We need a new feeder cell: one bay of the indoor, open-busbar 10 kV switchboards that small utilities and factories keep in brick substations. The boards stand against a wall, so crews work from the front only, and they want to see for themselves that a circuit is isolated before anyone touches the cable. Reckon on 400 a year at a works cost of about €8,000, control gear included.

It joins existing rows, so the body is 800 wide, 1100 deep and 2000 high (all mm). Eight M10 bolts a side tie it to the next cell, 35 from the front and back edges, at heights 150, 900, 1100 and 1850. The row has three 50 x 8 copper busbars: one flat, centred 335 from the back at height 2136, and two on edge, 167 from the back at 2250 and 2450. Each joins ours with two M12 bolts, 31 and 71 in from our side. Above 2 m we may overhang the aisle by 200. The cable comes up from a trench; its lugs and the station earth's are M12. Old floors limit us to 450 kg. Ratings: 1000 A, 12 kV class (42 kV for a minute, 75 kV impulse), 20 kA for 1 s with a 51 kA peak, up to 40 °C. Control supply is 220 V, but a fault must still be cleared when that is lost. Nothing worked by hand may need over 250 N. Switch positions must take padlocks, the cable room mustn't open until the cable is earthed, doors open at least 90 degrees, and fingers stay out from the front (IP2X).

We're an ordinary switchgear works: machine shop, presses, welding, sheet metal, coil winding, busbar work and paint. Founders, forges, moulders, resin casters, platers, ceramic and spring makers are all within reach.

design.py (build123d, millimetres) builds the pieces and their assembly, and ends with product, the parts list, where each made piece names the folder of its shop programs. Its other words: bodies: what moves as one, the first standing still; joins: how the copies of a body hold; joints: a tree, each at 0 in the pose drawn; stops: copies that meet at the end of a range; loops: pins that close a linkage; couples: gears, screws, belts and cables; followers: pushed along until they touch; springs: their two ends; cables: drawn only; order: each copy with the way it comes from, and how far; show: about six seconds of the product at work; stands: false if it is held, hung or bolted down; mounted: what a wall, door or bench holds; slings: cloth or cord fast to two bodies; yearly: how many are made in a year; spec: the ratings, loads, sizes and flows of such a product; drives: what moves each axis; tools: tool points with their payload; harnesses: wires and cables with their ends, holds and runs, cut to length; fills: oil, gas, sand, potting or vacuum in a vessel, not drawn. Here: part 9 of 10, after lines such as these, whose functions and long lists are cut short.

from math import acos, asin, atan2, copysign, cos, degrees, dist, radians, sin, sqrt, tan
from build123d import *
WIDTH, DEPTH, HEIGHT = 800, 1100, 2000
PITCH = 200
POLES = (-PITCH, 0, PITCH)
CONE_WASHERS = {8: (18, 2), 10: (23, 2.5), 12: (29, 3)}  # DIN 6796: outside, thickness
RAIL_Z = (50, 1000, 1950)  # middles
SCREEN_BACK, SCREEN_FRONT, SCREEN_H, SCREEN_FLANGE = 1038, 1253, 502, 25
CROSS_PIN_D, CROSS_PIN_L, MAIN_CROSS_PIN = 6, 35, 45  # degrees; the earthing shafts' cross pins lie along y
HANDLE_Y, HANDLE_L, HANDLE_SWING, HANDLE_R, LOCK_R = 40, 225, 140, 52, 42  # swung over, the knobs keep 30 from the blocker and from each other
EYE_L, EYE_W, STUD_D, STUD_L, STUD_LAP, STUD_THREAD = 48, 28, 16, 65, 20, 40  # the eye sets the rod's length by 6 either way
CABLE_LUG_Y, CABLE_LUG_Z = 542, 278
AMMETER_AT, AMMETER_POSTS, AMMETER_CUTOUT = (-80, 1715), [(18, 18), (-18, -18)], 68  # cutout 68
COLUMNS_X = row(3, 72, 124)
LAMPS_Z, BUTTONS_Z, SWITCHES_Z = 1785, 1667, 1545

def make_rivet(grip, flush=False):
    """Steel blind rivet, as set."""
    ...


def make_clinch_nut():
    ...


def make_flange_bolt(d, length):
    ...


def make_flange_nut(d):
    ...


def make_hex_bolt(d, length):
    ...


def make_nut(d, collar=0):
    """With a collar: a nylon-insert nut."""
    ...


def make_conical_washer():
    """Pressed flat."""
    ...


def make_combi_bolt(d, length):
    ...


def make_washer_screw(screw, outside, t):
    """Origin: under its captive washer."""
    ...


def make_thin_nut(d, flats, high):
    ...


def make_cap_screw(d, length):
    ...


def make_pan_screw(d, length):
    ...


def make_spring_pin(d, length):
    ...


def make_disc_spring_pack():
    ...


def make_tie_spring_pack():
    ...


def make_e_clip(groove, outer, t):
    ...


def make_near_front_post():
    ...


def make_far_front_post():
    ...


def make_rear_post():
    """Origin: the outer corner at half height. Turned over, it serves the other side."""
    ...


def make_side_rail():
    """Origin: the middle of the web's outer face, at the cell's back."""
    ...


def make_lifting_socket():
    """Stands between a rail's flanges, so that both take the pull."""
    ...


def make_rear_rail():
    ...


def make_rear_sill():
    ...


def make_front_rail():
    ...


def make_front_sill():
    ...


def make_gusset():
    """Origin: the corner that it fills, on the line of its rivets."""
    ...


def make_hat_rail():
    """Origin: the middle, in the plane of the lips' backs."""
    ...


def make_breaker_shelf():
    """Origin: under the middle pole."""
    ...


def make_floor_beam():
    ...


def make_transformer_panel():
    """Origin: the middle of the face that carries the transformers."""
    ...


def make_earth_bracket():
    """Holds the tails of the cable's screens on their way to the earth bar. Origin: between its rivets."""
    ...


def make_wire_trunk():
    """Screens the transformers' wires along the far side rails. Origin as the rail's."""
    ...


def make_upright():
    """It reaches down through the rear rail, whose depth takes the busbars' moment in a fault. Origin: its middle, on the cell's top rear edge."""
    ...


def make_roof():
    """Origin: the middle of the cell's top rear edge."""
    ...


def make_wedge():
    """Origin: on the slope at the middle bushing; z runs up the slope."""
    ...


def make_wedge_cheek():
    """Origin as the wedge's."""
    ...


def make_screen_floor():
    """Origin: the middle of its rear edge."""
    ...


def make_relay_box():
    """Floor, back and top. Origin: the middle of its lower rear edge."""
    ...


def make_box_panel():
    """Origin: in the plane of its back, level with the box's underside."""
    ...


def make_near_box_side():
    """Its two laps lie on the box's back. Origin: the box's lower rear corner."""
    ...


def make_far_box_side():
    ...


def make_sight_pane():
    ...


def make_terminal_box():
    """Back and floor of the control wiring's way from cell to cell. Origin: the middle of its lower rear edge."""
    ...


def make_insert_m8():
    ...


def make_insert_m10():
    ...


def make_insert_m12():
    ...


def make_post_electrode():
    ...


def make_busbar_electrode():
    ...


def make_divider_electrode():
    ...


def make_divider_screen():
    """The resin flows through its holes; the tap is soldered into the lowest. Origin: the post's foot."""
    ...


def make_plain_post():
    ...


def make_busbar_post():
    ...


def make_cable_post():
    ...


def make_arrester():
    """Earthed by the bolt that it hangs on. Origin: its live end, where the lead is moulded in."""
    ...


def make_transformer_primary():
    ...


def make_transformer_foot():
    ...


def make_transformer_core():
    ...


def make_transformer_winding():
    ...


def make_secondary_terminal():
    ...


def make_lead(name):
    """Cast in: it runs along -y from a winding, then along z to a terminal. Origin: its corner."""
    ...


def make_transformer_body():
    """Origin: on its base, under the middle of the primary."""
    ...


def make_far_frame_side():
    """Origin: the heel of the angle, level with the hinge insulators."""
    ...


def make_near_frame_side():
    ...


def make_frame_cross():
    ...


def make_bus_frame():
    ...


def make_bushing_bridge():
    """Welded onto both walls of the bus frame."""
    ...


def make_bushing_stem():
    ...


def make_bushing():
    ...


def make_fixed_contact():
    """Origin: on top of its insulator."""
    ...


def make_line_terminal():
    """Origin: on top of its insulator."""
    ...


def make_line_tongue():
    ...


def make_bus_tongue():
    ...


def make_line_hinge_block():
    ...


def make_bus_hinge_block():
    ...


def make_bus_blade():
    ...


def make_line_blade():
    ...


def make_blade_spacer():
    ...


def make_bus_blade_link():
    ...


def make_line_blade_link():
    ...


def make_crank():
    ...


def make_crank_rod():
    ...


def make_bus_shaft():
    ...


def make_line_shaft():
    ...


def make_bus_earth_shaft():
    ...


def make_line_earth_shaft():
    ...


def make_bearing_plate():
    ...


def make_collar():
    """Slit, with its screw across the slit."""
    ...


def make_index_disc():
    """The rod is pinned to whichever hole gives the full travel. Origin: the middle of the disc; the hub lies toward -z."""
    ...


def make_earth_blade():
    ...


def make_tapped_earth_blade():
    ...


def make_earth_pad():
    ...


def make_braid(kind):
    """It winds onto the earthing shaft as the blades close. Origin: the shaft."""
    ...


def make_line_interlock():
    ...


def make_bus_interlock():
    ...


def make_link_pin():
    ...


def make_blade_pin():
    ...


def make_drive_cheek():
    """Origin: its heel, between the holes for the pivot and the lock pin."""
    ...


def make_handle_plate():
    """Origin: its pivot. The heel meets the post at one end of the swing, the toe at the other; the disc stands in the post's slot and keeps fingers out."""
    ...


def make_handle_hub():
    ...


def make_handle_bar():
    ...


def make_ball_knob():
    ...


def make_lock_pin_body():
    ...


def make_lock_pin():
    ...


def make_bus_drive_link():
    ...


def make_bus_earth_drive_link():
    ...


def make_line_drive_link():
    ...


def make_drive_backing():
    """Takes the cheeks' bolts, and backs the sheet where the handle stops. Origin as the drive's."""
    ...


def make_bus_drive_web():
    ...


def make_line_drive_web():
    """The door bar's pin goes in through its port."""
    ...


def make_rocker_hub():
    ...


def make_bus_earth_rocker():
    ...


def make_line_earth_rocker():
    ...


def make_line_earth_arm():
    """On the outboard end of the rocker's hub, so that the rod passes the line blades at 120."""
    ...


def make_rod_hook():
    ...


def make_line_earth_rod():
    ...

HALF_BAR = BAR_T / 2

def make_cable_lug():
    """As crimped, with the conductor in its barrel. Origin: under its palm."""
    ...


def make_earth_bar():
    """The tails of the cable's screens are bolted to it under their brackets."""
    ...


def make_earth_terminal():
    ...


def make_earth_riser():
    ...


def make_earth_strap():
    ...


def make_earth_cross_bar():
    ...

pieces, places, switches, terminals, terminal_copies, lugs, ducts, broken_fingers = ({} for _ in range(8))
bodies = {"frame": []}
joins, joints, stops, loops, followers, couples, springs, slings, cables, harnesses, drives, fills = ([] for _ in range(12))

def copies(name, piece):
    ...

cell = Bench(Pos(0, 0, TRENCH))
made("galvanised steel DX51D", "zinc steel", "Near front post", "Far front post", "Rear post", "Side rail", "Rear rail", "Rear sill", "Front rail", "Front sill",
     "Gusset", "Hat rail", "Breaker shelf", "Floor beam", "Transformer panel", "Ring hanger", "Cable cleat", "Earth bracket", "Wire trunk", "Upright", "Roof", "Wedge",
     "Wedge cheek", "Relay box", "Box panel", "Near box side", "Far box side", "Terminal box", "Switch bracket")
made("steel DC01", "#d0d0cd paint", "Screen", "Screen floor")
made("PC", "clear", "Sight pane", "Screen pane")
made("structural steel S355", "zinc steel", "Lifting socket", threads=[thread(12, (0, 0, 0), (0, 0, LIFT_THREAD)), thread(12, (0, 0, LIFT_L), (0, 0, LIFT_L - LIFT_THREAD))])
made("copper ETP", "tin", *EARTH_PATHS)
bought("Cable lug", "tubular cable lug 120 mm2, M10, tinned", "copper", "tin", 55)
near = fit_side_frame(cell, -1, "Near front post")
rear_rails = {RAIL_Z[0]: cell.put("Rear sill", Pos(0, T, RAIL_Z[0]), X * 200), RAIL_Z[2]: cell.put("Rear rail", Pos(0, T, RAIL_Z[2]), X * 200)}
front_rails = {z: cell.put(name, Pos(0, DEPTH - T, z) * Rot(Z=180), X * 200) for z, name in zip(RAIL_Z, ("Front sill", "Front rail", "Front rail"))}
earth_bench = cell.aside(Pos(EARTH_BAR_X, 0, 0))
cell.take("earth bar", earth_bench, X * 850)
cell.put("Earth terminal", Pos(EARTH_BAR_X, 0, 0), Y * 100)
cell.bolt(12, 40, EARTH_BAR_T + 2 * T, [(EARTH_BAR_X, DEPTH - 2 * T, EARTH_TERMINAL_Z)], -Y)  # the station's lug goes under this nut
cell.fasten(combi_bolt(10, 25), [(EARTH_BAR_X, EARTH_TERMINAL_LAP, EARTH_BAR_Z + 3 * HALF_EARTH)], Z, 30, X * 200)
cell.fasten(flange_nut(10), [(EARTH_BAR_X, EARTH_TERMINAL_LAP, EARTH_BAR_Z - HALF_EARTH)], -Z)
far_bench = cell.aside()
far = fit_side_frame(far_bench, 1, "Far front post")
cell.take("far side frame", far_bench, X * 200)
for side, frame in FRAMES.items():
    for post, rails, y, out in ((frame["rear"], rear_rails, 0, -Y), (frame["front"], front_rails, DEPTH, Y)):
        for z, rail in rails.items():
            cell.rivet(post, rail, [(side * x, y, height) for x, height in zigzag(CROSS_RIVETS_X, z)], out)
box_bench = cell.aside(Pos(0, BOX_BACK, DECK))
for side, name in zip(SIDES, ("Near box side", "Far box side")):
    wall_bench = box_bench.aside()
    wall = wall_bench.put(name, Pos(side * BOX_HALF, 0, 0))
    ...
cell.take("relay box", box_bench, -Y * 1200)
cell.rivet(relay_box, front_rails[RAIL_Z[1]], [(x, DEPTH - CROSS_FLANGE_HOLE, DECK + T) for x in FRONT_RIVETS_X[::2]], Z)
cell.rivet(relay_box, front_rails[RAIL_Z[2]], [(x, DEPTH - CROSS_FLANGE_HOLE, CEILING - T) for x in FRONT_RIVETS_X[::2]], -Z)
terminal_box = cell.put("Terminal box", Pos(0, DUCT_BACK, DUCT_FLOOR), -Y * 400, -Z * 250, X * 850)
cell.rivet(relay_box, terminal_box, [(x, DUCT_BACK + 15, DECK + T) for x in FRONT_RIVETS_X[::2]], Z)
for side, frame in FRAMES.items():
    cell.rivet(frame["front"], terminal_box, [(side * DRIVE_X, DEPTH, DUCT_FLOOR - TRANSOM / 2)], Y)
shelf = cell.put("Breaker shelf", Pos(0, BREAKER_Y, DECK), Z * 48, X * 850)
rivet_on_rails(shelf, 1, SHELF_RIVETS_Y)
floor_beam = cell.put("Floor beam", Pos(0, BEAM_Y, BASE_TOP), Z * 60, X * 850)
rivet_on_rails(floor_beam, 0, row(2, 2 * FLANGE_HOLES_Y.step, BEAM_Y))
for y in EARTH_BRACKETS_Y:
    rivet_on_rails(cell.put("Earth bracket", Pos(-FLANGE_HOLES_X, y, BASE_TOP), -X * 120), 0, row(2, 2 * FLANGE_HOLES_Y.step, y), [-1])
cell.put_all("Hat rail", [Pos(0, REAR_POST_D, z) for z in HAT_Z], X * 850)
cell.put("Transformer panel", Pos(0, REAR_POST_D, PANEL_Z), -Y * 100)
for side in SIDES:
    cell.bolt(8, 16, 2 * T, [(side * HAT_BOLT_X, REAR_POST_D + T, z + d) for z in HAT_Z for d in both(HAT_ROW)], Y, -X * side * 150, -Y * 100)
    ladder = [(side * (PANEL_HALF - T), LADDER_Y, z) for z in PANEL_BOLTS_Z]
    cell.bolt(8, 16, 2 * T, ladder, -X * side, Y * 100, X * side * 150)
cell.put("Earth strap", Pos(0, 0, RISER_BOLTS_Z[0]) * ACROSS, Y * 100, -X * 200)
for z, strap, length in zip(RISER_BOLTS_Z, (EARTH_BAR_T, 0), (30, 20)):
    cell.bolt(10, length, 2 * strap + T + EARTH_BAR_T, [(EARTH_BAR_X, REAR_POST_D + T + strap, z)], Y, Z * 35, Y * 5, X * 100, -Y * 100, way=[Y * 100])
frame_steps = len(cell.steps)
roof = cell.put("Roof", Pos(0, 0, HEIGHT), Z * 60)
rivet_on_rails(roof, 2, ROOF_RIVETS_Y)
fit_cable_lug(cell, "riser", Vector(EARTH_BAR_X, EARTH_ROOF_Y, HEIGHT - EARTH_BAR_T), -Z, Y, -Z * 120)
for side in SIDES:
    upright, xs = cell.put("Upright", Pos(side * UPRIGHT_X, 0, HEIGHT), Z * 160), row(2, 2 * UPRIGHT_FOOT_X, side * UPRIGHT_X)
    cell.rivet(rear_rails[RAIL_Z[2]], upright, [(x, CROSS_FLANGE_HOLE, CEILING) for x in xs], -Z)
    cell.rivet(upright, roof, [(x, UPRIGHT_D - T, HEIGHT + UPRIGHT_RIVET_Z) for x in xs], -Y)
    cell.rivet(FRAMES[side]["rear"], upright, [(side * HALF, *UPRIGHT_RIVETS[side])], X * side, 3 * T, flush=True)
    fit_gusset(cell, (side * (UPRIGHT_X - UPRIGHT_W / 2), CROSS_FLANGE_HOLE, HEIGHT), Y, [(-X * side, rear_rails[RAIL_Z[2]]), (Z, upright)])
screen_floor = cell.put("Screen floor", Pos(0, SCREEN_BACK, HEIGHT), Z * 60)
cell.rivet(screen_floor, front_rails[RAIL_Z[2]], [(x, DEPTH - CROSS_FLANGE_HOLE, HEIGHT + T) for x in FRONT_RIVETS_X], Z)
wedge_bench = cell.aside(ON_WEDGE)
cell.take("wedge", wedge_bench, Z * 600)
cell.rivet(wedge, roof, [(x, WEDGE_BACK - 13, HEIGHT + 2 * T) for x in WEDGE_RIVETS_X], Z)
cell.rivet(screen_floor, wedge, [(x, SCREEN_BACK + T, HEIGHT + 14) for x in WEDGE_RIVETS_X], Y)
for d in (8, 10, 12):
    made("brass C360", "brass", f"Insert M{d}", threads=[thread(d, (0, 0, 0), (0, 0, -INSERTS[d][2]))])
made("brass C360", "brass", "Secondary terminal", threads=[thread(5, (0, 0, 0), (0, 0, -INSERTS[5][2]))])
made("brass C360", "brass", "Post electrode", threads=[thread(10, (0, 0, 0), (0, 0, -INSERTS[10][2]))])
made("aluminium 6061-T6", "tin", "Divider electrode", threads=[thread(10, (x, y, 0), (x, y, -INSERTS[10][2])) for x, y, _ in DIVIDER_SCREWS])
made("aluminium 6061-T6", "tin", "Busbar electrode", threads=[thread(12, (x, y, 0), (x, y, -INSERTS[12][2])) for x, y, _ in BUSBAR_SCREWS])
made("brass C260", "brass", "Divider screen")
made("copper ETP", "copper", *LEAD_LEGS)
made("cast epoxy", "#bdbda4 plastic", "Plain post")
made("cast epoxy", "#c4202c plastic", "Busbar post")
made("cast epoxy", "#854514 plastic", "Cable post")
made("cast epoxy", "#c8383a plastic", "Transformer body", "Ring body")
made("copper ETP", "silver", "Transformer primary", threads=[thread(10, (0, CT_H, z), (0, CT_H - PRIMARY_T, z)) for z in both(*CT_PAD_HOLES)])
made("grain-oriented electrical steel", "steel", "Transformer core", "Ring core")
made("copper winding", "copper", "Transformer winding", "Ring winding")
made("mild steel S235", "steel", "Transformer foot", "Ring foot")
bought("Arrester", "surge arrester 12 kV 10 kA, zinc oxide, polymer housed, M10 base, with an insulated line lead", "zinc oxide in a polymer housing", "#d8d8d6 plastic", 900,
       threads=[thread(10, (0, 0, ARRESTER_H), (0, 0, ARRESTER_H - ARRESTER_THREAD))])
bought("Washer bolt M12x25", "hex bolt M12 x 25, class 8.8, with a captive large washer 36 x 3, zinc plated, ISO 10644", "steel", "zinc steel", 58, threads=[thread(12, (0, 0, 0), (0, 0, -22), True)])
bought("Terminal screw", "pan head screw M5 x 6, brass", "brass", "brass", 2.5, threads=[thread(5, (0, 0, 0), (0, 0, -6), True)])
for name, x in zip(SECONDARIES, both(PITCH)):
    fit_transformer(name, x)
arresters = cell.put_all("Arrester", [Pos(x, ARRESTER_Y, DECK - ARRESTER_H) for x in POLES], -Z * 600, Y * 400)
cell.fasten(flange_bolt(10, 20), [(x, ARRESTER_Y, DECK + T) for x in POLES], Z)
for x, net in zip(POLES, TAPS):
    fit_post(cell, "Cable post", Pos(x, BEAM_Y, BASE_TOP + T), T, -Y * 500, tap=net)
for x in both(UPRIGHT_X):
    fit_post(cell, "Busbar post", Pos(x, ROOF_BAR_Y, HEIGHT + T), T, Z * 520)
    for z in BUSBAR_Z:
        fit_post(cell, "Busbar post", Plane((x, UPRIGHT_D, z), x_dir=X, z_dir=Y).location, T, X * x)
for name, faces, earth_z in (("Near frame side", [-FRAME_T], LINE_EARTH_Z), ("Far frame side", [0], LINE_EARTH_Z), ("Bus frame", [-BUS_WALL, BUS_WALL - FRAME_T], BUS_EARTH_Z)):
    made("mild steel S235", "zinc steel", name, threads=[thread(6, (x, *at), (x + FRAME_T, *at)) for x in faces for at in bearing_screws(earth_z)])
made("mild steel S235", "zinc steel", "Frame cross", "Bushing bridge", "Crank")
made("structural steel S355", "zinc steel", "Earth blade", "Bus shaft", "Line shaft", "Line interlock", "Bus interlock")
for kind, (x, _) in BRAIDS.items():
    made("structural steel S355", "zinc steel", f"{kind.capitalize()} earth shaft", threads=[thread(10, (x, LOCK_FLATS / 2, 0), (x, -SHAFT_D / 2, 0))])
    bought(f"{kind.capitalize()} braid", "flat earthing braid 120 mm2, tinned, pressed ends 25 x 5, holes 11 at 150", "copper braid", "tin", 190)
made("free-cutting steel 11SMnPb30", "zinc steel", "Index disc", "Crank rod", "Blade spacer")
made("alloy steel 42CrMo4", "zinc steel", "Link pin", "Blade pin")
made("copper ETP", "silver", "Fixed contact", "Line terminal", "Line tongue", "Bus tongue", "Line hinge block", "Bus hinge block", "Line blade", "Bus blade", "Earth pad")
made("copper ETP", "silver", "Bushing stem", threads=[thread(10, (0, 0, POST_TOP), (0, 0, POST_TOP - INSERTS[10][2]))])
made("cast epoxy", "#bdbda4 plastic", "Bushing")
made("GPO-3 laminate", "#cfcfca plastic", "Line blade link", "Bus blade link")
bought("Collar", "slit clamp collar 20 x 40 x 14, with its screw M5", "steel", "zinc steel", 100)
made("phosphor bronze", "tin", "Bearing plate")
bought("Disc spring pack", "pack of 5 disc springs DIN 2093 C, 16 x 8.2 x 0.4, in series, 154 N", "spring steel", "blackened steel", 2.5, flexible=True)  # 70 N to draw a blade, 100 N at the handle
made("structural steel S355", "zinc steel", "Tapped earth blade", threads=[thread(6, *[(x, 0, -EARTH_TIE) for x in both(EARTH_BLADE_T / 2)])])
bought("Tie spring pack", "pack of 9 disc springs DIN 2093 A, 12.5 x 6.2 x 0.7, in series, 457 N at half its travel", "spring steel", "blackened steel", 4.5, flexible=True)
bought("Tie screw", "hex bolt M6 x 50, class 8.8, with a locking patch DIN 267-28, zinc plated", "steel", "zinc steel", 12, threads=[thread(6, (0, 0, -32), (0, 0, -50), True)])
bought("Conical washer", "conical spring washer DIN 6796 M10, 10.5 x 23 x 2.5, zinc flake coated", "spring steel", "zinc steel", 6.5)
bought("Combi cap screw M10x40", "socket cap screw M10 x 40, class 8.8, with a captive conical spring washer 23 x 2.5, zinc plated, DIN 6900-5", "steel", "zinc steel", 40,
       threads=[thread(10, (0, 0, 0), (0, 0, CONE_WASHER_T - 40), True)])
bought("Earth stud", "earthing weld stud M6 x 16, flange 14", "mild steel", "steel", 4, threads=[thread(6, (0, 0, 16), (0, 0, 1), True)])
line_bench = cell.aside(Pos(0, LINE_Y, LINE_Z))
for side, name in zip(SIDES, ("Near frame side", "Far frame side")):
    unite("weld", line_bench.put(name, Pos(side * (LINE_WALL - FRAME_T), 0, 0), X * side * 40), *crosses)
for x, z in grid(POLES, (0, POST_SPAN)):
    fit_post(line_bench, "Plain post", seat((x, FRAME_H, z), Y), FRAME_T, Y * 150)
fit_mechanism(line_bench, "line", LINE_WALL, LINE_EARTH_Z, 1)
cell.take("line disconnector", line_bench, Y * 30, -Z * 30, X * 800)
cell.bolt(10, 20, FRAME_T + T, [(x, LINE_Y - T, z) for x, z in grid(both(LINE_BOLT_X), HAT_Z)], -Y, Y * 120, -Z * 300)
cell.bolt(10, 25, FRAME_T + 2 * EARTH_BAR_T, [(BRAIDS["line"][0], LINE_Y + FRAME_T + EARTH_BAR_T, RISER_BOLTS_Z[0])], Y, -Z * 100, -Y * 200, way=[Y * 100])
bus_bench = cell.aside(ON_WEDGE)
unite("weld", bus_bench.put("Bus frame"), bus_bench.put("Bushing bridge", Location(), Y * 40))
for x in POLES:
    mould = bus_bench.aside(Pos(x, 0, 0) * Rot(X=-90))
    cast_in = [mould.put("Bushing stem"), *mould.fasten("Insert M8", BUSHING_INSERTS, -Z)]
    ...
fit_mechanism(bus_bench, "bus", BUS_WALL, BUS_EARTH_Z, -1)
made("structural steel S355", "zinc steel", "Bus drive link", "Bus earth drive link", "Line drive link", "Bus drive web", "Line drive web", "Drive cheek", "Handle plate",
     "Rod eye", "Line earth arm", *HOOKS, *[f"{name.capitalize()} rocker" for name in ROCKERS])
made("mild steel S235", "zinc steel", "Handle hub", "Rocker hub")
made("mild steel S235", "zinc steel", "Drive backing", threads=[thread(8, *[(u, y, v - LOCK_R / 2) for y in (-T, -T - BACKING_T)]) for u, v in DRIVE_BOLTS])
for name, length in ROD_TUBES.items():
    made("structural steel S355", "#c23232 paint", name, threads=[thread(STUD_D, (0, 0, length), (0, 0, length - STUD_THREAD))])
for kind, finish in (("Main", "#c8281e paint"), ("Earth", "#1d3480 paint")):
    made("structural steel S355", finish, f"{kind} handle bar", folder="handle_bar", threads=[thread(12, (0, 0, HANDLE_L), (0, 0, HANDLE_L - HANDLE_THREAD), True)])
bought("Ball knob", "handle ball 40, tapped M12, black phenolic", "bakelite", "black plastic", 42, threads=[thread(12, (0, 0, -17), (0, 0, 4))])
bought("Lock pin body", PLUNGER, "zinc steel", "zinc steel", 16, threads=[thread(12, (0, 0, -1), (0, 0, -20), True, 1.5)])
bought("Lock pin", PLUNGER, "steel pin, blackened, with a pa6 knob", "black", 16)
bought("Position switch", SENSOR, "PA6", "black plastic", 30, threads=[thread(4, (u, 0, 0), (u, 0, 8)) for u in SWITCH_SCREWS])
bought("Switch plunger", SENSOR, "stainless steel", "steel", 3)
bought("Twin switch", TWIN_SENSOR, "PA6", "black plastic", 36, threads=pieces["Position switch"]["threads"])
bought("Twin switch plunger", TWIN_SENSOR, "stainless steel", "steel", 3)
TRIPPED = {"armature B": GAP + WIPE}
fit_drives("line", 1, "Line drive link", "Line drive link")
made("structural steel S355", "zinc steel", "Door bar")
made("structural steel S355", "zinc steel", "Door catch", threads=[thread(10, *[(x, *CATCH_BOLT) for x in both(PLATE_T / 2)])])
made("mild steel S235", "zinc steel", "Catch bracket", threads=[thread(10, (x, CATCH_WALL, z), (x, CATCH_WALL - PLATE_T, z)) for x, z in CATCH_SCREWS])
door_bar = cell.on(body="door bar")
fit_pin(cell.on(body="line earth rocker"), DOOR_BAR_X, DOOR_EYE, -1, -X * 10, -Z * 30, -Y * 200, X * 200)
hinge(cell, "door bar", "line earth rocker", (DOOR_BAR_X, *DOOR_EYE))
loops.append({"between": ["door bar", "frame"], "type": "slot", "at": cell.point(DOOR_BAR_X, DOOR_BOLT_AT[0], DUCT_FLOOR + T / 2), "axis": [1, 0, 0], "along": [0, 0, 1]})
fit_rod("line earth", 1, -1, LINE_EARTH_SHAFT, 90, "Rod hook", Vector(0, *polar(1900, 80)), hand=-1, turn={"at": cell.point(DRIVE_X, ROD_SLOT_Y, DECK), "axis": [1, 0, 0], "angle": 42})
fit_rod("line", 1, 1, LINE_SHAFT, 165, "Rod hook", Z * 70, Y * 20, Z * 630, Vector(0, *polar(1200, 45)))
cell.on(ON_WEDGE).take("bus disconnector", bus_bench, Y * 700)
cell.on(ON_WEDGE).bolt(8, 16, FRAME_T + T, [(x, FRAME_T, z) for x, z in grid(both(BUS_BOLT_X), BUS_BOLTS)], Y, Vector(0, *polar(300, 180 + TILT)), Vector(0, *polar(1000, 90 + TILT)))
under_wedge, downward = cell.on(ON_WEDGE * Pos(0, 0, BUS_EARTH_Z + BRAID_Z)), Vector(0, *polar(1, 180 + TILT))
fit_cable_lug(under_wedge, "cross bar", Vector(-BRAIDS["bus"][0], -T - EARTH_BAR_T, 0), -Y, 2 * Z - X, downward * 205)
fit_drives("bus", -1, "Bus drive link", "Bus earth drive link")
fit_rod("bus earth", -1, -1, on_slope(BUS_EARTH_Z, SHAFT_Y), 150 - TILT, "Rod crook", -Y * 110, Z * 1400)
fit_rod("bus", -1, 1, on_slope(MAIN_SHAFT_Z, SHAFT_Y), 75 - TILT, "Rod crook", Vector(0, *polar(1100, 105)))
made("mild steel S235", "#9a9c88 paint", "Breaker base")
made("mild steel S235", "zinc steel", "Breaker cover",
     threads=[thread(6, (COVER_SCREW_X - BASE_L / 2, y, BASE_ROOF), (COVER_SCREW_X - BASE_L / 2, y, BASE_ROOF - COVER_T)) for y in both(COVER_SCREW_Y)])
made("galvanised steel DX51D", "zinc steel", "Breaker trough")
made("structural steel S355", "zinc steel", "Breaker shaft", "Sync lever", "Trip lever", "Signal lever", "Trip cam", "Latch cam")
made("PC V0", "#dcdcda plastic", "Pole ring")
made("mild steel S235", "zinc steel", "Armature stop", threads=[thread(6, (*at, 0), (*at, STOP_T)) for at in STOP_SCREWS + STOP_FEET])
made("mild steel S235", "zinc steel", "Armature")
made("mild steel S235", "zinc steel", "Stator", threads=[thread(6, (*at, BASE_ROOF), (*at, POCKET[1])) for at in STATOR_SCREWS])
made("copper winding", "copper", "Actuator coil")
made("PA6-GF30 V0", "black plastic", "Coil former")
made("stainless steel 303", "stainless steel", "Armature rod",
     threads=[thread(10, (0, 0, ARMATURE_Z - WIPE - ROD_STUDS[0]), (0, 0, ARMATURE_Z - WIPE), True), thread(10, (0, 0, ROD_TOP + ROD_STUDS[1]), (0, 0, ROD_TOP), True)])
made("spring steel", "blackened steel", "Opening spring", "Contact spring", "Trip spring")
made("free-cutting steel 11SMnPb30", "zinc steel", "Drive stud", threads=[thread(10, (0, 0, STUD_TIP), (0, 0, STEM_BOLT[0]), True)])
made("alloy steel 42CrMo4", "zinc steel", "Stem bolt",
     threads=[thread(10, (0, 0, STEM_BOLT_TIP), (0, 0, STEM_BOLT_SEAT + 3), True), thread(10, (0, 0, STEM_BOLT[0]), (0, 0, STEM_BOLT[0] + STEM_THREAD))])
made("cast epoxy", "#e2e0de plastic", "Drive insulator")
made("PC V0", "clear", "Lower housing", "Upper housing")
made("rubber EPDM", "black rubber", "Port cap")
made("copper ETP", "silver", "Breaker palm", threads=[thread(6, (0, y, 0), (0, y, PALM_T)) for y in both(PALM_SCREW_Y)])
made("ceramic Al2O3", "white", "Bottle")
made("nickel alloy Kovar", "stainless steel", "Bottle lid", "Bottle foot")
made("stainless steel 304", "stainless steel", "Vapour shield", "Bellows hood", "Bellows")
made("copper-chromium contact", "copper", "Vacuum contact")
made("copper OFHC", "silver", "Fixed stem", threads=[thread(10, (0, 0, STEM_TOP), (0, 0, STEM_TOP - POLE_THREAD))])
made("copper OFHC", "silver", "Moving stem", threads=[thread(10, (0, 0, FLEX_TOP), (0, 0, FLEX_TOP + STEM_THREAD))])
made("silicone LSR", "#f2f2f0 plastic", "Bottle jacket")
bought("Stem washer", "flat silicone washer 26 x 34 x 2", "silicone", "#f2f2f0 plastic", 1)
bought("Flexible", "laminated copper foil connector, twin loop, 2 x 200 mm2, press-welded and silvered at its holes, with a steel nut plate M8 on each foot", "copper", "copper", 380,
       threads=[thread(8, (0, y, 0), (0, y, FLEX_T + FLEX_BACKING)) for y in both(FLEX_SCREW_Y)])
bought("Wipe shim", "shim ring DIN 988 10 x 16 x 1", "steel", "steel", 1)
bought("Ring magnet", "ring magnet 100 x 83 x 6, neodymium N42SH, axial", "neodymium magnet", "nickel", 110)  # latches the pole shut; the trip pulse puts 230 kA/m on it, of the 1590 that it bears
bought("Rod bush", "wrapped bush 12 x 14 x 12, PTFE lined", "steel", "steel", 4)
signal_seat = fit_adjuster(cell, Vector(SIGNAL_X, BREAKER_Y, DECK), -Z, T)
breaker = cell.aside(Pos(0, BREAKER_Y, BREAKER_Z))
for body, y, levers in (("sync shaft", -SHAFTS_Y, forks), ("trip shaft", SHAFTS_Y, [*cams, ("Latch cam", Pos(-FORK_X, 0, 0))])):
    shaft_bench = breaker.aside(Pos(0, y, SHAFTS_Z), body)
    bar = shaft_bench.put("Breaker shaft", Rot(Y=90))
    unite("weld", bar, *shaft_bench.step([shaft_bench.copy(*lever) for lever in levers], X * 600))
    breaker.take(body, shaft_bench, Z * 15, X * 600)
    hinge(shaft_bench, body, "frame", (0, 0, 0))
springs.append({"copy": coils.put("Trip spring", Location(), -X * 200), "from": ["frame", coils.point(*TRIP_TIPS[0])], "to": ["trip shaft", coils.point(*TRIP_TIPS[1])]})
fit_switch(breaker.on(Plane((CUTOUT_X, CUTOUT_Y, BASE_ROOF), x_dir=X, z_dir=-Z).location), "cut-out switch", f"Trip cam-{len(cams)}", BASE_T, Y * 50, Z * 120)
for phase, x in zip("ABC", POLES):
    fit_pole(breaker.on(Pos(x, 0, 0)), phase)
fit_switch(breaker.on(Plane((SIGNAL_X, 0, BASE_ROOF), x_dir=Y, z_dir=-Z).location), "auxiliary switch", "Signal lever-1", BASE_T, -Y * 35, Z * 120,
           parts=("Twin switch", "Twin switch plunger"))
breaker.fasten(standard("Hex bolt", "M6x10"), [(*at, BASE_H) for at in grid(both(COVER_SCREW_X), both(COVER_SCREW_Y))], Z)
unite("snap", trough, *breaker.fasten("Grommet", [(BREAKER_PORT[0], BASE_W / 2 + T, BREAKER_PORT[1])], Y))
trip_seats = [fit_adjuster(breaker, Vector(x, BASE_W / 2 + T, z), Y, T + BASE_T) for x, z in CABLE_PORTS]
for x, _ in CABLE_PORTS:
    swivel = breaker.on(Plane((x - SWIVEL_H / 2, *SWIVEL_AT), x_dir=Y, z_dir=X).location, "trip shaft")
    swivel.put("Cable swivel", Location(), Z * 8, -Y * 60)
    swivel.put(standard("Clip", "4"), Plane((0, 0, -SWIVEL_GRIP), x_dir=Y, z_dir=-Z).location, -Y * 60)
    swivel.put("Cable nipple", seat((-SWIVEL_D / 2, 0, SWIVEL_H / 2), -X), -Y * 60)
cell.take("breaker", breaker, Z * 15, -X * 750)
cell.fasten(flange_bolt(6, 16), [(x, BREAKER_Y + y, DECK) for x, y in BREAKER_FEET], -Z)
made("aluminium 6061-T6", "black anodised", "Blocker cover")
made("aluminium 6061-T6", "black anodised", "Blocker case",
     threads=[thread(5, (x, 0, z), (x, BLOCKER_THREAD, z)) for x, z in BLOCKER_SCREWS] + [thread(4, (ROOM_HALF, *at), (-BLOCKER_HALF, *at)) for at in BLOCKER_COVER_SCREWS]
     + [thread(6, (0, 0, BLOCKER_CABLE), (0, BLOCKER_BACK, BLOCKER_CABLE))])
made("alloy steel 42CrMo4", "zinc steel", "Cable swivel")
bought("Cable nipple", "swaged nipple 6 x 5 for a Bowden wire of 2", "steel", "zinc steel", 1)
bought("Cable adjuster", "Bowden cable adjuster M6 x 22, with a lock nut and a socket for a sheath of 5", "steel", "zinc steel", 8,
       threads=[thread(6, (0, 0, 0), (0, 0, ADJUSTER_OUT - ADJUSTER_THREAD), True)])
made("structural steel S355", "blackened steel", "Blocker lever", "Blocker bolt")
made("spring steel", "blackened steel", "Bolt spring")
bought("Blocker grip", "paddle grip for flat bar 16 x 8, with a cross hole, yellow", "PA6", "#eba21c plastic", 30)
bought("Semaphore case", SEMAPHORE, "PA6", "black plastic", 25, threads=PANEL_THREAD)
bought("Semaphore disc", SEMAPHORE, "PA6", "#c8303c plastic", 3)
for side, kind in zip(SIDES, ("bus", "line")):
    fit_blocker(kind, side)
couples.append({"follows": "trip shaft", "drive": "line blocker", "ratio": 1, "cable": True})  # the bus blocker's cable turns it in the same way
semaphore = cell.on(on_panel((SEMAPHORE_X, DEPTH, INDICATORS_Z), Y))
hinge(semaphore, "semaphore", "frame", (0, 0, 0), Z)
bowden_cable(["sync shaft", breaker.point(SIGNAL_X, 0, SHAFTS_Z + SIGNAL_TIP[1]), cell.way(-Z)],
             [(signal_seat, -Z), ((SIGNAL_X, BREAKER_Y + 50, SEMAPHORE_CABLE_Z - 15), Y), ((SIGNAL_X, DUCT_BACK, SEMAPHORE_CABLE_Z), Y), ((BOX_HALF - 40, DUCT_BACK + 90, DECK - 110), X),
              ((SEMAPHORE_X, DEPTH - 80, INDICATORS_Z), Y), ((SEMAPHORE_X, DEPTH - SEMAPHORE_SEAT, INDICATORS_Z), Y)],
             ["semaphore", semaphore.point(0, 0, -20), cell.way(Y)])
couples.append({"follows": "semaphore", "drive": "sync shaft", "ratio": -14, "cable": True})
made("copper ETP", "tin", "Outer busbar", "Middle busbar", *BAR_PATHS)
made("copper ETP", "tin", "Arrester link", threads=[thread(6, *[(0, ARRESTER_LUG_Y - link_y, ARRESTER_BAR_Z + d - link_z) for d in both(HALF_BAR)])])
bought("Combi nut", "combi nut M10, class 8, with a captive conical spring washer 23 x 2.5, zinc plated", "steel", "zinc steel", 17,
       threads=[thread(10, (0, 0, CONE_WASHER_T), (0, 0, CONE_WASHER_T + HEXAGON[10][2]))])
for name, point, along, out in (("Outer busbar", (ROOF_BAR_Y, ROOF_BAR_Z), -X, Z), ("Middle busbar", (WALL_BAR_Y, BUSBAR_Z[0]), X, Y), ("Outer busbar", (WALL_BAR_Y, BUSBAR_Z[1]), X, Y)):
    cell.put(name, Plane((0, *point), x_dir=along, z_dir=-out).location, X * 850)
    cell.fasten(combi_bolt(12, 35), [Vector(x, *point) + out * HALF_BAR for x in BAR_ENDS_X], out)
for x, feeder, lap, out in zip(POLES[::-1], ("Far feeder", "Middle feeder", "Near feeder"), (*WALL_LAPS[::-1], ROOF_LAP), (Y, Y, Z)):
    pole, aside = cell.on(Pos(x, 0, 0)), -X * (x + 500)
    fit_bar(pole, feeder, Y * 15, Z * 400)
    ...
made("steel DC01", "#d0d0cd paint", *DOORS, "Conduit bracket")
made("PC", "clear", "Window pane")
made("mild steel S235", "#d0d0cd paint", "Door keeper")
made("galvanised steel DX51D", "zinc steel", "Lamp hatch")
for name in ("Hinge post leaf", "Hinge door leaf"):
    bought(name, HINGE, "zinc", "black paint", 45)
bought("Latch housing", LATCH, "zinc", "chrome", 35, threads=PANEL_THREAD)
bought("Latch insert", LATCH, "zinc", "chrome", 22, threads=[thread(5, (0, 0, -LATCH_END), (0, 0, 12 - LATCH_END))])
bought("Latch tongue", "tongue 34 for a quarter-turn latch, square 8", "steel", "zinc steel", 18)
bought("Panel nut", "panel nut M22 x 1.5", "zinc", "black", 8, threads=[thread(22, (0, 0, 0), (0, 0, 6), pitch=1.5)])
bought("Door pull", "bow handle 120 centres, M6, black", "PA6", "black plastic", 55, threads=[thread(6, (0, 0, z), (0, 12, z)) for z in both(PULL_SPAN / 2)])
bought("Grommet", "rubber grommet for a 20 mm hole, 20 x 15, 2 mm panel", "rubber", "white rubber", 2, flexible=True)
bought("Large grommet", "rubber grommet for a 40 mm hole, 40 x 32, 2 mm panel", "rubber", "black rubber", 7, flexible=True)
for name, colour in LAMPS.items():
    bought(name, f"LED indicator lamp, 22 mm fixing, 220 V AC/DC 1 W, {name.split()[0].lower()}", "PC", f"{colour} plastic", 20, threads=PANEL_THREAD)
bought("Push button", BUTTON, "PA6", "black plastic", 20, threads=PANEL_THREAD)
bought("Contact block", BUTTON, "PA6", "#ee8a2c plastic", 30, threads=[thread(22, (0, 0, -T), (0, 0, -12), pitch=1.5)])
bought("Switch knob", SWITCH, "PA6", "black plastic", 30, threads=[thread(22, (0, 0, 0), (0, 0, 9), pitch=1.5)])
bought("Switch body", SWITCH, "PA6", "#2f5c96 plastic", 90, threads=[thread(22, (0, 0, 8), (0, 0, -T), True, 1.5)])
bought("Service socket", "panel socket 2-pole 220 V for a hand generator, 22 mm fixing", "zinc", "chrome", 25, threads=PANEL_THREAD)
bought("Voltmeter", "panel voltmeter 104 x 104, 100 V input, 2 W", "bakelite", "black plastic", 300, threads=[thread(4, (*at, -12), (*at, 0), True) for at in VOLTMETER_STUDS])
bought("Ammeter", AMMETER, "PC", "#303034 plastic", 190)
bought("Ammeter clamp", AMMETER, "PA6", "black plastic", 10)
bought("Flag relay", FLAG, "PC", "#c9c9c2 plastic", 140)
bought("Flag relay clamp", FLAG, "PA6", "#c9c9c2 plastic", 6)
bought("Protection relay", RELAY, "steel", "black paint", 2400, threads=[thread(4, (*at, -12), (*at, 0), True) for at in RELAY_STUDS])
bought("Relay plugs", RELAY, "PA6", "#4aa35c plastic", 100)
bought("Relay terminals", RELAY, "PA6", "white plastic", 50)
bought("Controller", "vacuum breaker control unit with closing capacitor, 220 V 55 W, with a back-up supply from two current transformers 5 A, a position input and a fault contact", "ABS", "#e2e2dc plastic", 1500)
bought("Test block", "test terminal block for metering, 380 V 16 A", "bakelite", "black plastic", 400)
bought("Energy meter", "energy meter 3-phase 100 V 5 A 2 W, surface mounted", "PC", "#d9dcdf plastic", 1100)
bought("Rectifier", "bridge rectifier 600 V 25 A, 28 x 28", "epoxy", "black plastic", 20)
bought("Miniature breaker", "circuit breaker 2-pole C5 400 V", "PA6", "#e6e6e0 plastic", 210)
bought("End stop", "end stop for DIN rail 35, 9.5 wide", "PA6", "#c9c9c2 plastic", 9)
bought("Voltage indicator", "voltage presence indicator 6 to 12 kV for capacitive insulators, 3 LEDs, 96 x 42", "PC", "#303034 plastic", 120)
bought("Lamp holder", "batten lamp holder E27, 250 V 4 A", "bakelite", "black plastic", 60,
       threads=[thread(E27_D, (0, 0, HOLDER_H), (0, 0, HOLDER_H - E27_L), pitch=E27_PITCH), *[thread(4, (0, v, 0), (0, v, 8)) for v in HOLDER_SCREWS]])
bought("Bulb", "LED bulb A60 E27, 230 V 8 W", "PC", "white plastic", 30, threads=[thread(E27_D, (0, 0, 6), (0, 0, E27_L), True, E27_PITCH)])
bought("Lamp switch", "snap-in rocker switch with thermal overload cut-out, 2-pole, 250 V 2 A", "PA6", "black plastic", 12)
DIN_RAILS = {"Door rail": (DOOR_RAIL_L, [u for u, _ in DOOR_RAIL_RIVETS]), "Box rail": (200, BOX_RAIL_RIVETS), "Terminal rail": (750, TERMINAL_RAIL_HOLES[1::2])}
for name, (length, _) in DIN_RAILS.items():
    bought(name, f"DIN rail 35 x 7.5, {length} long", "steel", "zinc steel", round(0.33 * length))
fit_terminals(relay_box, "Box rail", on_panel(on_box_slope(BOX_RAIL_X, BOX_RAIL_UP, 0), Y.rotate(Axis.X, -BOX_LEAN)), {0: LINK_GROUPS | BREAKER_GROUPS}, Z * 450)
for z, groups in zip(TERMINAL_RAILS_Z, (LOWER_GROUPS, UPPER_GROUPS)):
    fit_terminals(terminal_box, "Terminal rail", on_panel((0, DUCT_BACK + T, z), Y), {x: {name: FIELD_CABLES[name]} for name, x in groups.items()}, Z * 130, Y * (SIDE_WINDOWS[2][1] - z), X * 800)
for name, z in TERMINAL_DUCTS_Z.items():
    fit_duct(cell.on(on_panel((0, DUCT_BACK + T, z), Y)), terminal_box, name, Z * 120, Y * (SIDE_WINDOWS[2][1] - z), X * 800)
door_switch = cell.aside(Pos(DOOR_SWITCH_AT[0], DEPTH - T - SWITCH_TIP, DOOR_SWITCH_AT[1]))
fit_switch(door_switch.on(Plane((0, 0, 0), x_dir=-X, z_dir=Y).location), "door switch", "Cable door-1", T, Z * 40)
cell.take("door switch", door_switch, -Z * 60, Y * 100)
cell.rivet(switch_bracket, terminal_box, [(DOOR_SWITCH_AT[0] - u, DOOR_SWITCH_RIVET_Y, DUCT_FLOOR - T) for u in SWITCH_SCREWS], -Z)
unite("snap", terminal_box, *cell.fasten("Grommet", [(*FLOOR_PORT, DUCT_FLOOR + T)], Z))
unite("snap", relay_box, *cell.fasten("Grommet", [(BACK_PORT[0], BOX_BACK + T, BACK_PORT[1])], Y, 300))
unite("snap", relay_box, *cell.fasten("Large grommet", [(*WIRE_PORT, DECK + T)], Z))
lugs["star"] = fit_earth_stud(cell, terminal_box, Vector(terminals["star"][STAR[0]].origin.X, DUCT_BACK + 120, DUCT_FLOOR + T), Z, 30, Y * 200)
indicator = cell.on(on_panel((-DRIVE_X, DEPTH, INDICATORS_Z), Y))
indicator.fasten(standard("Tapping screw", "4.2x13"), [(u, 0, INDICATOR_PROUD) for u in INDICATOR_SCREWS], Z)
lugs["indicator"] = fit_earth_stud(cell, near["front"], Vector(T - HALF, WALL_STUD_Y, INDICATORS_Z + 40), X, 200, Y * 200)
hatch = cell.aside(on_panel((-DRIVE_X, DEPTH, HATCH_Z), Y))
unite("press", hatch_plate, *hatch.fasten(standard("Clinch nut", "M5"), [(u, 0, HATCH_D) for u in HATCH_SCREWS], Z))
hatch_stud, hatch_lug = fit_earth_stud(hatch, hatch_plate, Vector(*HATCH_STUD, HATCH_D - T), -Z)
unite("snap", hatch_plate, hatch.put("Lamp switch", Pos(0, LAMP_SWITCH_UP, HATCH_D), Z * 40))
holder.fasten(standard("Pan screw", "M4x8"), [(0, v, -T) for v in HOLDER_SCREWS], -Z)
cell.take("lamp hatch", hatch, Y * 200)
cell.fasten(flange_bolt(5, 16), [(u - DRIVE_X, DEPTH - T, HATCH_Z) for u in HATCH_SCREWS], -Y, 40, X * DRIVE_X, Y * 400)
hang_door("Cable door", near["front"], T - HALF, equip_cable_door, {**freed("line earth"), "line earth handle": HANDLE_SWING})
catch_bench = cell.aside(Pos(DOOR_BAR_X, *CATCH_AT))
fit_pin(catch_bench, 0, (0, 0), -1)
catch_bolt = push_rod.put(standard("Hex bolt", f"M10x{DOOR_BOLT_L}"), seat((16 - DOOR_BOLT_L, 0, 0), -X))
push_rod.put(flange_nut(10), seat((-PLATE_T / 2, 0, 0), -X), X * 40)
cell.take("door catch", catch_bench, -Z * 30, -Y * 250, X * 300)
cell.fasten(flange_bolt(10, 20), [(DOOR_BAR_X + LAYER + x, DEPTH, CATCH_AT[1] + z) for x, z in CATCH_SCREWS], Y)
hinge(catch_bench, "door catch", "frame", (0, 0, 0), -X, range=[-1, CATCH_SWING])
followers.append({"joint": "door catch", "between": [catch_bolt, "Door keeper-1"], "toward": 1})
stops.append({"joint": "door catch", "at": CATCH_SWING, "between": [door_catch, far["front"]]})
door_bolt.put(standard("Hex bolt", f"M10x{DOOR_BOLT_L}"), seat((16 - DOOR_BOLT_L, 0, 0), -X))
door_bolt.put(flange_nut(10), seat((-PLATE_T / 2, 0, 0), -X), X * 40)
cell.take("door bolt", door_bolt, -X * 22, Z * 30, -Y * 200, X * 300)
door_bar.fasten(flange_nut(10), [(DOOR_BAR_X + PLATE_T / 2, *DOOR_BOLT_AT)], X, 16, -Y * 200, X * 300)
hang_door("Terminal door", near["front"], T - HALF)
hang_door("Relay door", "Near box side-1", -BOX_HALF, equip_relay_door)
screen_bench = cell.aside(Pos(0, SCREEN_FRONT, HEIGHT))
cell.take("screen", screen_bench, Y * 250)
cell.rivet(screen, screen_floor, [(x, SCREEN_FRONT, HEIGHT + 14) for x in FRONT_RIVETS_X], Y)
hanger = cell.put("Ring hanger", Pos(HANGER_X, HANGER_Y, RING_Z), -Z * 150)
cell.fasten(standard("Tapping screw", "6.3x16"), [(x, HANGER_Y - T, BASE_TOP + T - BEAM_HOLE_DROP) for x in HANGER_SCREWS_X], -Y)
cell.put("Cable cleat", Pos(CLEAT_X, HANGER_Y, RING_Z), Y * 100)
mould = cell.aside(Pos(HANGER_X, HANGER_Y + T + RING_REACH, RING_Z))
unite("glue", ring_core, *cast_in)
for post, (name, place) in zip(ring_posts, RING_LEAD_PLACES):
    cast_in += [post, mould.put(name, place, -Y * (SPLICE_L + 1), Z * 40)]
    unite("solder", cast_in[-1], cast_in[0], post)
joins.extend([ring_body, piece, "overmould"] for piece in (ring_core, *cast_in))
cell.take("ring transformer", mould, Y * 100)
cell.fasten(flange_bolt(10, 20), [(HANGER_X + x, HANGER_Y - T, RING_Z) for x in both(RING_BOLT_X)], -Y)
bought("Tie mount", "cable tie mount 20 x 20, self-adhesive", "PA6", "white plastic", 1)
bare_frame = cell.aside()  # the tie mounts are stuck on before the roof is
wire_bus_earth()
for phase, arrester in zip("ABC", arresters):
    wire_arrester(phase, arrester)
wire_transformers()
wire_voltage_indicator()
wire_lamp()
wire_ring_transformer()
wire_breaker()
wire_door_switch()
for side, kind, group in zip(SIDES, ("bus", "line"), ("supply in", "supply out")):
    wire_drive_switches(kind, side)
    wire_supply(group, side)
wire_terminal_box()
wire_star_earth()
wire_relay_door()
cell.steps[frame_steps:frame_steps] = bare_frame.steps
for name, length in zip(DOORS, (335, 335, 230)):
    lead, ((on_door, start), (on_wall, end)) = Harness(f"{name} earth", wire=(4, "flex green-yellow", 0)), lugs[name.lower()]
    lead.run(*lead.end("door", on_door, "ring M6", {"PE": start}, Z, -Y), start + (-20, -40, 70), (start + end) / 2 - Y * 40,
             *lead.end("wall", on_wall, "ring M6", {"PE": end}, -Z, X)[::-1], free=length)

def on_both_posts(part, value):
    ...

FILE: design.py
# Supplies: 10 kV, 1000 A from the busbars. From the next cell, through the terminal box: 220 V, 5 A (L, N, PE) and 100 V for metering (UA, UB, UC).
# Miniature breaker 1 feeds the controller, which pulses the three coils in series; 2 the protection relay; 3 the rectifier for lamps and flag relays.
# Closing: the controller's common, local switch, close button, five position switches (earths off, cable door shut, disconnectors both in or, for tests, both out) and the cut-out switch.
# Tripping: the trip button, or the protection relay through its switch. The breaker's auxiliary switch lights the red or the green lamp.
# The protection cores' currents pass through the controller's back-up supply and then the relay, which both run on them when the 220 V are lost.
# A contact of its own tells the controller the breaker's position; its fault contact, closed when it is dead or not ready, lights the yellow lamp.
# A blocker trips it by hand and opens the cut-out switch; it can be put back only with its handle at an end of the swing.
# The cable room's lamp hangs on L and N behind its own protective switch; PE earths its hatch.
# Each arrester leads surges from its phase, behind the breaker, through its lead and its bolt to the earthed shelf.
# The taps of the three cable posts light the voltage indicator, which needs no supply.
# Each current transformer gives 5 A to test block, energy meter and ammeter from one core, and to the relay from the other, as does the ring transformer.
# Each secondary is earthed once, at the earthing block, which has a lead of 4 mm2 to a stud on the frame.
product = {
    "name": "Medium-voltage switchgear cell, 10 kV, 1000 A",
    "yearly": 400,
    "pieces": pieces,
    "bodies": bodies,
    "joins": joins,
    "joints": joints,
    "stops": stops,
    "loops": loops,
    "couples": couples,
    "followers": followers,
    "springs": springs,
    "slings": slings,
    "cables": cables,
    "harnesses": harnesses,
    "drives": drives,
    "tools": [{"on": f"Cable link-{k}", "at": cell.point(x, CABLE_LUG_Y, CABLE_LUG_Z), "payload_kg": 5} for k, x in enumerate(POLES[::-1], 1)],  # the cable's cores hang here
    "fills": fills,
    "order": cell.steps,
    "show": [
        {"move": TRIPPED, "seconds": 0.3},
        {"move": on_both_posts("blocker", 90) | on_both_posts("lock pin", 6), "seconds": 0.5},
        {"move": on_both_posts("handle", HANDLE_SWING), "seconds": 1.4},
        {"move": on_both_posts("lock pin", 0) | on_both_posts("earth lock pin", 6), "seconds": 0.3},
        {"move": on_both_posts("earth handle", HANDLE_SWING), "seconds": 1.4},
        {"move": on_both_posts("earth lock pin", 0) | {joint["name"]: 90 for joint in joints if "latch" in joint["name"]}, "seconds": 0.5},
        {"move": {"cable door": 95, "terminal door": 80, "relay door": 85}, "seconds": 1.6},
    ],
    "stands": False,
    "mounted": [rear_rails[RAIL_Z[0]], front_rails[RAIL_Z[0]]],  # anchored over a cable trench
    "spec": {
        "size": [WIDTH, SCREEN_FRONT + 5, None],  # with the tails of the pane's rivets
        "grams": 380000,
        "volts": 10000, "amps": 1000, "hz": 50, "ka": 20, "bil_kv": 75, "watts_lost": 900, "cooling": "AN", "ip": "IP00",
        "loads": [*[{"joint": f"{kind} handle", "newtons": 245} for kind in ("line", "bus", "line earth", "bus earth")],
                  *[{"on": "Middle busbar-1", "newtons": 2000, "way": way} for way in ([0, 0, -1], [0, -0.8, 0.6])]],  # 51 kA peak at 200 between bars
        "mates": [
            *[[f"{name}-1", "DIN rail"] for name in DIN_RAILS], ["Miniature breaker-1", "DIN foot"], [terminal_copies["supply"], "DIN foot"],
            ["Relay door-1", "22 mm hole", cell.point(COLUMNS_X[2], DEPTH, LAMPS_Z), [0, 1, 0]], ["Red lamp-1", "22 mm device"],
            ["Relay door-1", "cutout 72", cell.point(AMMETER_AT[0], DEPTH, AMMETER_AT[1]), [0, 1, 0]], ["Ammeter-1", "meter 72"],
            ["Middle busbar-1", "bar end 50"], ["Outer busbar-1", "bar end 50"],
            ["Earth stud-1", "stud M6"], ["Flange bolt M12x40-1", "stud M12"], ["Cable link-1", "lug M12", cell.point(PITCH, CABLE_LUG_Y + HALF_BAR, CABLE_LUG_Z), [0, 1, 0]],
        ],
    },
}

if __name__ == "__main__":
    assembly = Compound(children=[
        *copies("Near front post", make_near_front_post()),  # Near front post
        *copies("Side rail", make_side_rail()),  # Side rail
        *copies("Rear post", make_rear_post()),  # Rear post
        *copies("Rivet grip 4", make_rivet(4)),  # Rivet grip 4
        *copies("Flush rivet grip 4", make_rivet(4, flush=True)),  # Flush rivet grip 4
        *copies("Flush rivet grip 6", make_rivet(6, flush=True)),  # Flush rivet grip 6
        *copies("Lifting socket", make_lifting_socket()),  # Lifting socket
        *copies("Gusset", make_gusset()),  # Gusset
        *copies("Rear sill", make_rear_sill()),  # Rear sill
        *copies("Rear rail", make_rear_rail()),  # Rear rail
        *copies("Front sill", make_front_sill()),  # Front sill
        *copies("Front rail", make_front_rail()),  # Front rail
        *copies("Earth riser", make_earth_riser()),  # Earth riser
        *copies("Earth bar", make_earth_bar()),  # Earth bar
        *copies("Earth terminal", make_earth_terminal()),  # Earth terminal
        *copies("Flange bolt M12x40", make_flange_bolt(12, 40)),  # Flange bolt M12x40
        *copies("Flange nut M12", make_flange_nut(12)),  # Flange nut M12
        *copies("Earth strap", make_earth_strap()),  # Earth strap
        *copies("Earth cross bar", make_earth_cross_bar()),  # Earth cross bar
        *copies("Far front post", make_far_front_post()),  # Far front post
        *copies("Wire trunk", make_wire_trunk()),  # Wire trunk
        *copies("Relay box", make_relay_box()),  # Relay box
        *copies("Box panel", make_box_panel()),  # Box panel
        *copies("Clinch nut M5", make_clinch_nut()),  # Clinch nut M5
        *copies("Near box side", make_near_box_side()),  # Near box side
        *copies("Far box side", make_far_box_side()),  # Far box side
        *copies("Sight pane", make_sight_pane()),  # Sight pane
        *copies("Terminal box", make_terminal_box()),  # Terminal box
        *copies("Breaker shelf", make_breaker_shelf()),  # Breaker shelf
        *copies("Floor beam", make_floor_beam()),  # Floor beam
        *copies("Earth bracket", make_earth_bracket()),  # Earth bracket
        *copies("Hat rail", make_hat_rail()),  # Hat rail
        *copies("Transformer panel", make_transformer_panel()),  # Transformer panel
        *copies("Flange bolt M8x16", make_flange_bolt(8, 16)),  # Flange bolt M8x16
        *copies("Flange nut M8", make_flange_nut(8)),  # Flange nut M8
        *copies("Roof", make_roof()),  # Roof
        *copies("Cable lug", make_cable_lug()),  # Cable lug
        *copies("Upright", make_upright()),  # Upright
        *copies("Screen floor", make_screen_floor()),  # Screen floor
        *copies("Wedge", make_wedge()),  # Wedge
        *copies("Wedge cheek", make_wedge_cheek()),  # Wedge cheek
        *copies("Transformer primary", make_transformer_primary()),  # Transformer primary
        *copies("Transformer core", make_transformer_core()),  # Transformer core
        *copies("Transformer winding", make_transformer_winding()),  # Transformer winding
        *copies("Transformer foot", make_transformer_foot()),  # Transformer foot
        *copies("Insert M12", make_insert_m12()),  # Insert M12
        *copies("Secondary terminal", make_secondary_terminal()),  # Secondary terminal
        *copies("Relay lead", make_lead("Relay lead")),  # Relay lead
        *copies("Meter lead", make_lead("Meter lead")),  # Meter lead
        *copies("Terminal screw", make_pan_screw(5, 6)),  # Terminal screw
        *copies("Transformer body", make_transformer_body()),  # Transformer body
        *copies("Washer bolt M12x25", make_washer_screw(make_hex_bolt(12, 25), 36, 3)),  # Washer bolt M12x25
        *copies("Cap screw M12x25", make_cap_screw(12, 25)),  # Cap screw M12x25
        *copies("Arrester", make_arrester()),  # Arrester
        *copies("Flange bolt M10x20", make_flange_bolt(10, 20)),  # Flange bolt M10x20
        *copies("Insert M10", make_insert_m10()),  # Insert M10
        *copies("Post electrode", make_post_electrode()),  # Post electrode
        *copies("Divider electrode", make_divider_electrode()),  # Divider electrode
        *copies("Divider screen", make_divider_screen()),  # Divider screen
        *copies("Cable post", make_cable_post()),  # Cable post
        *copies("Flange bolt M12x25", make_flange_bolt(12, 25)),  # Flange bolt M12x25
        *copies("Busbar post", make_busbar_post()),  # Busbar post
        *copies("Busbar electrode", make_busbar_electrode()),  # Busbar electrode
        *copies("Combi bolt M12x35", make_combi_bolt(12, 35)),  # Combi bolt M12x35
        *copies("Frame cross", make_frame_cross()),  # Frame cross
        *copies("Near frame side", make_near_frame_side()),  # Near frame side
        *copies("Far frame side", make_far_frame_side()),  # Far frame side
        *copies("Plain post", make_plain_post()),  # Plain post
        *copies("Line shaft", make_line_shaft()),  # Line shaft
        *copies("Crank", make_crank()),  # Crank
        *copies("Line blade link", make_line_blade_link()),  # Line blade link
        *copies("Bus blade link", make_bus_blade_link()),  # Bus blade link
        *copies("Crank rod", make_crank_rod()),  # Crank rod
        *copies("Clip 9", make_e_clip(9, 18.5, 1.1)),  # Clip 9
        *copies("Line earth shaft", make_line_earth_shaft()),  # Line earth shaft
        *copies("Earth blade", make_earth_blade()),  # Earth blade
        *copies("Tapped earth blade", make_tapped_earth_blade()),  # Tapped earth blade
        *copies("Tie spring pack", make_tie_spring_pack()),  # Tie spring pack
        *copies("Tie screw", make_hex_bolt(6, 50)),  # Tie screw
        *copies("Earth pad", make_earth_pad()),  # Earth pad
        *copies("Line braid", make_braid("line")),  # Line braid
        *copies("Bus braid", make_braid("bus")),  # Bus braid
        *copies("Bearing plate", make_bearing_plate()),  # Bearing plate
        *copies("Hex bolt M6x10", make_hex_bolt(6, 10)),  # Hex bolt M6x10
        *copies("Collar", make_collar()),  # Collar
        *copies("Index disc", make_index_disc()),  # Index disc
        *copies("Spring pin 6x35", make_spring_pin(CROSS_PIN_D, CROSS_PIN_L)),  # Spring pin 6x35
        *copies("Hex bolt M6x12", make_hex_bolt(6, 12)),  # Hex bolt M6x12
        *copies("Line interlock", make_line_interlock()),  # Line interlock
        *copies("Link pin", make_link_pin()),  # Link pin
        *copies("Blade pin", make_blade_pin()),  # Blade pin
        *copies("Clip 6", make_e_clip(6, 12, 0.7)),  # Clip 6
        *copies("Fixed contact", make_fixed_contact()),  # Fixed contact
        *copies("Flange bolt M10x25", make_flange_bolt(10, 25)),  # Flange bolt M10x25
        *copies("Line tongue", make_line_tongue()),  # Line tongue
        *copies("Line terminal", make_line_terminal()),  # Line terminal
        *copies("Line hinge block", make_line_hinge_block()),  # Line hinge block
        *copies("Combi cap screw M10x40", make_washer_screw(make_cap_screw(10, 40), *CONE_WASHERS[10])),  # Combi cap screw M10x40
        *copies("Line blade", make_line_blade()),  # Line blade
        *copies("Bus blade", make_bus_blade()),  # Bus blade
        *copies("Blade spacer", make_blade_spacer()),  # Blade spacer
        *copies("Disc spring pack", make_disc_spring_pack()),  # Disc spring pack
        *copies("Conical washer", make_conical_washer()),  # Conical washer
        *copies("Hex bolt M8x55", make_hex_bolt(8, 55)),  # Hex bolt M8x55
        *copies("Lock nut M8", make_nut(8, 2.4)),  # Lock nut M8
        *copies("Flange nut M10", make_flange_nut(10)),  # Flange nut M10
        *copies("Bus frame", make_bus_frame()),  # Bus frame
        *copies("Bushing bridge", make_bushing_bridge()),  # Bushing bridge
        *copies("Bushing stem", make_bushing_stem()),  # Bushing stem
        *copies("Insert M8", make_insert_m8()),  # Insert M8
        *copies("Bushing", make_bushing()),  # Bushing
        *copies("Bus shaft", make_bus_shaft()),  # Bus shaft
        *copies("Bus earth shaft", make_bus_earth_shaft()),  # Bus earth shaft
        *copies("Bus interlock", make_bus_interlock()),  # Bus interlock
        *copies("Bus tongue", make_bus_tongue()),  # Bus tongue
        *copies("Bus hinge block", make_bus_hinge_block()),  # Bus hinge block
        *copies("Drive backing", make_drive_backing()),  # Drive backing
        *copies("Bus drive web", make_bus_drive_web()),  # Bus drive web
        *copies("Line drive web", make_line_drive_web()),  # Line drive web
        *copies("Rocker hub", make_rocker_hub()),  # Rocker hub
        *copies("Hex bolt M12x70", make_hex_bolt(12, 70)),  # Hex bolt M12x70
        *copies("Line earth rocker", make_line_earth_rocker()),  # Line earth rocker
        *copies("Line earth arm", make_line_earth_arm()),  # Line earth arm
        *copies("Bus earth rocker", make_bus_earth_rocker()),  # Bus earth rocker
        *copies("Handle plate", make_handle_plate()),  # Handle plate
        *copies("Handle hub", make_handle_hub()),  # Handle hub
        *copies("Earth handle bar", make_handle_bar()),  # Earth handle bar
        *copies("Ball knob", make_ball_knob()),  # Ball knob
        *copies("Bus drive link", make_bus_drive_link()),  # Bus drive link
        *copies("Bus earth drive link", make_bus_earth_drive_link()),  # Bus earth drive link
        *copies("Line drive link", make_line_drive_link()),  # Line drive link
        *copies("Drive cheek", make_drive_cheek()),  # Drive cheek
        *copies("Hex bolt M12x65", make_hex_bolt(12, 65)),  # Hex bolt M12x65
        *copies("Lock nut M12", make_nut(12, 3.6)),  # Lock nut M12
        *copies("Thin nut M12x1.5", make_thin_nut(12, 18, 6)),  # Thin nut M12x1.5
        *copies("Lock pin body", make_lock_pin_body()),  # Lock pin body
        *copies("Lock pin", make_lock_pin()),  # Lock pin
        *copies("Line earth rod", make_line_earth_rod()),  # Line earth rod
        *copies("Rod hook", make_rod_hook()),  # Rod hook
        *copies("Thin nut M16", make_thin_nut(STUD_D, 24, 8)),  # Thin nut M16
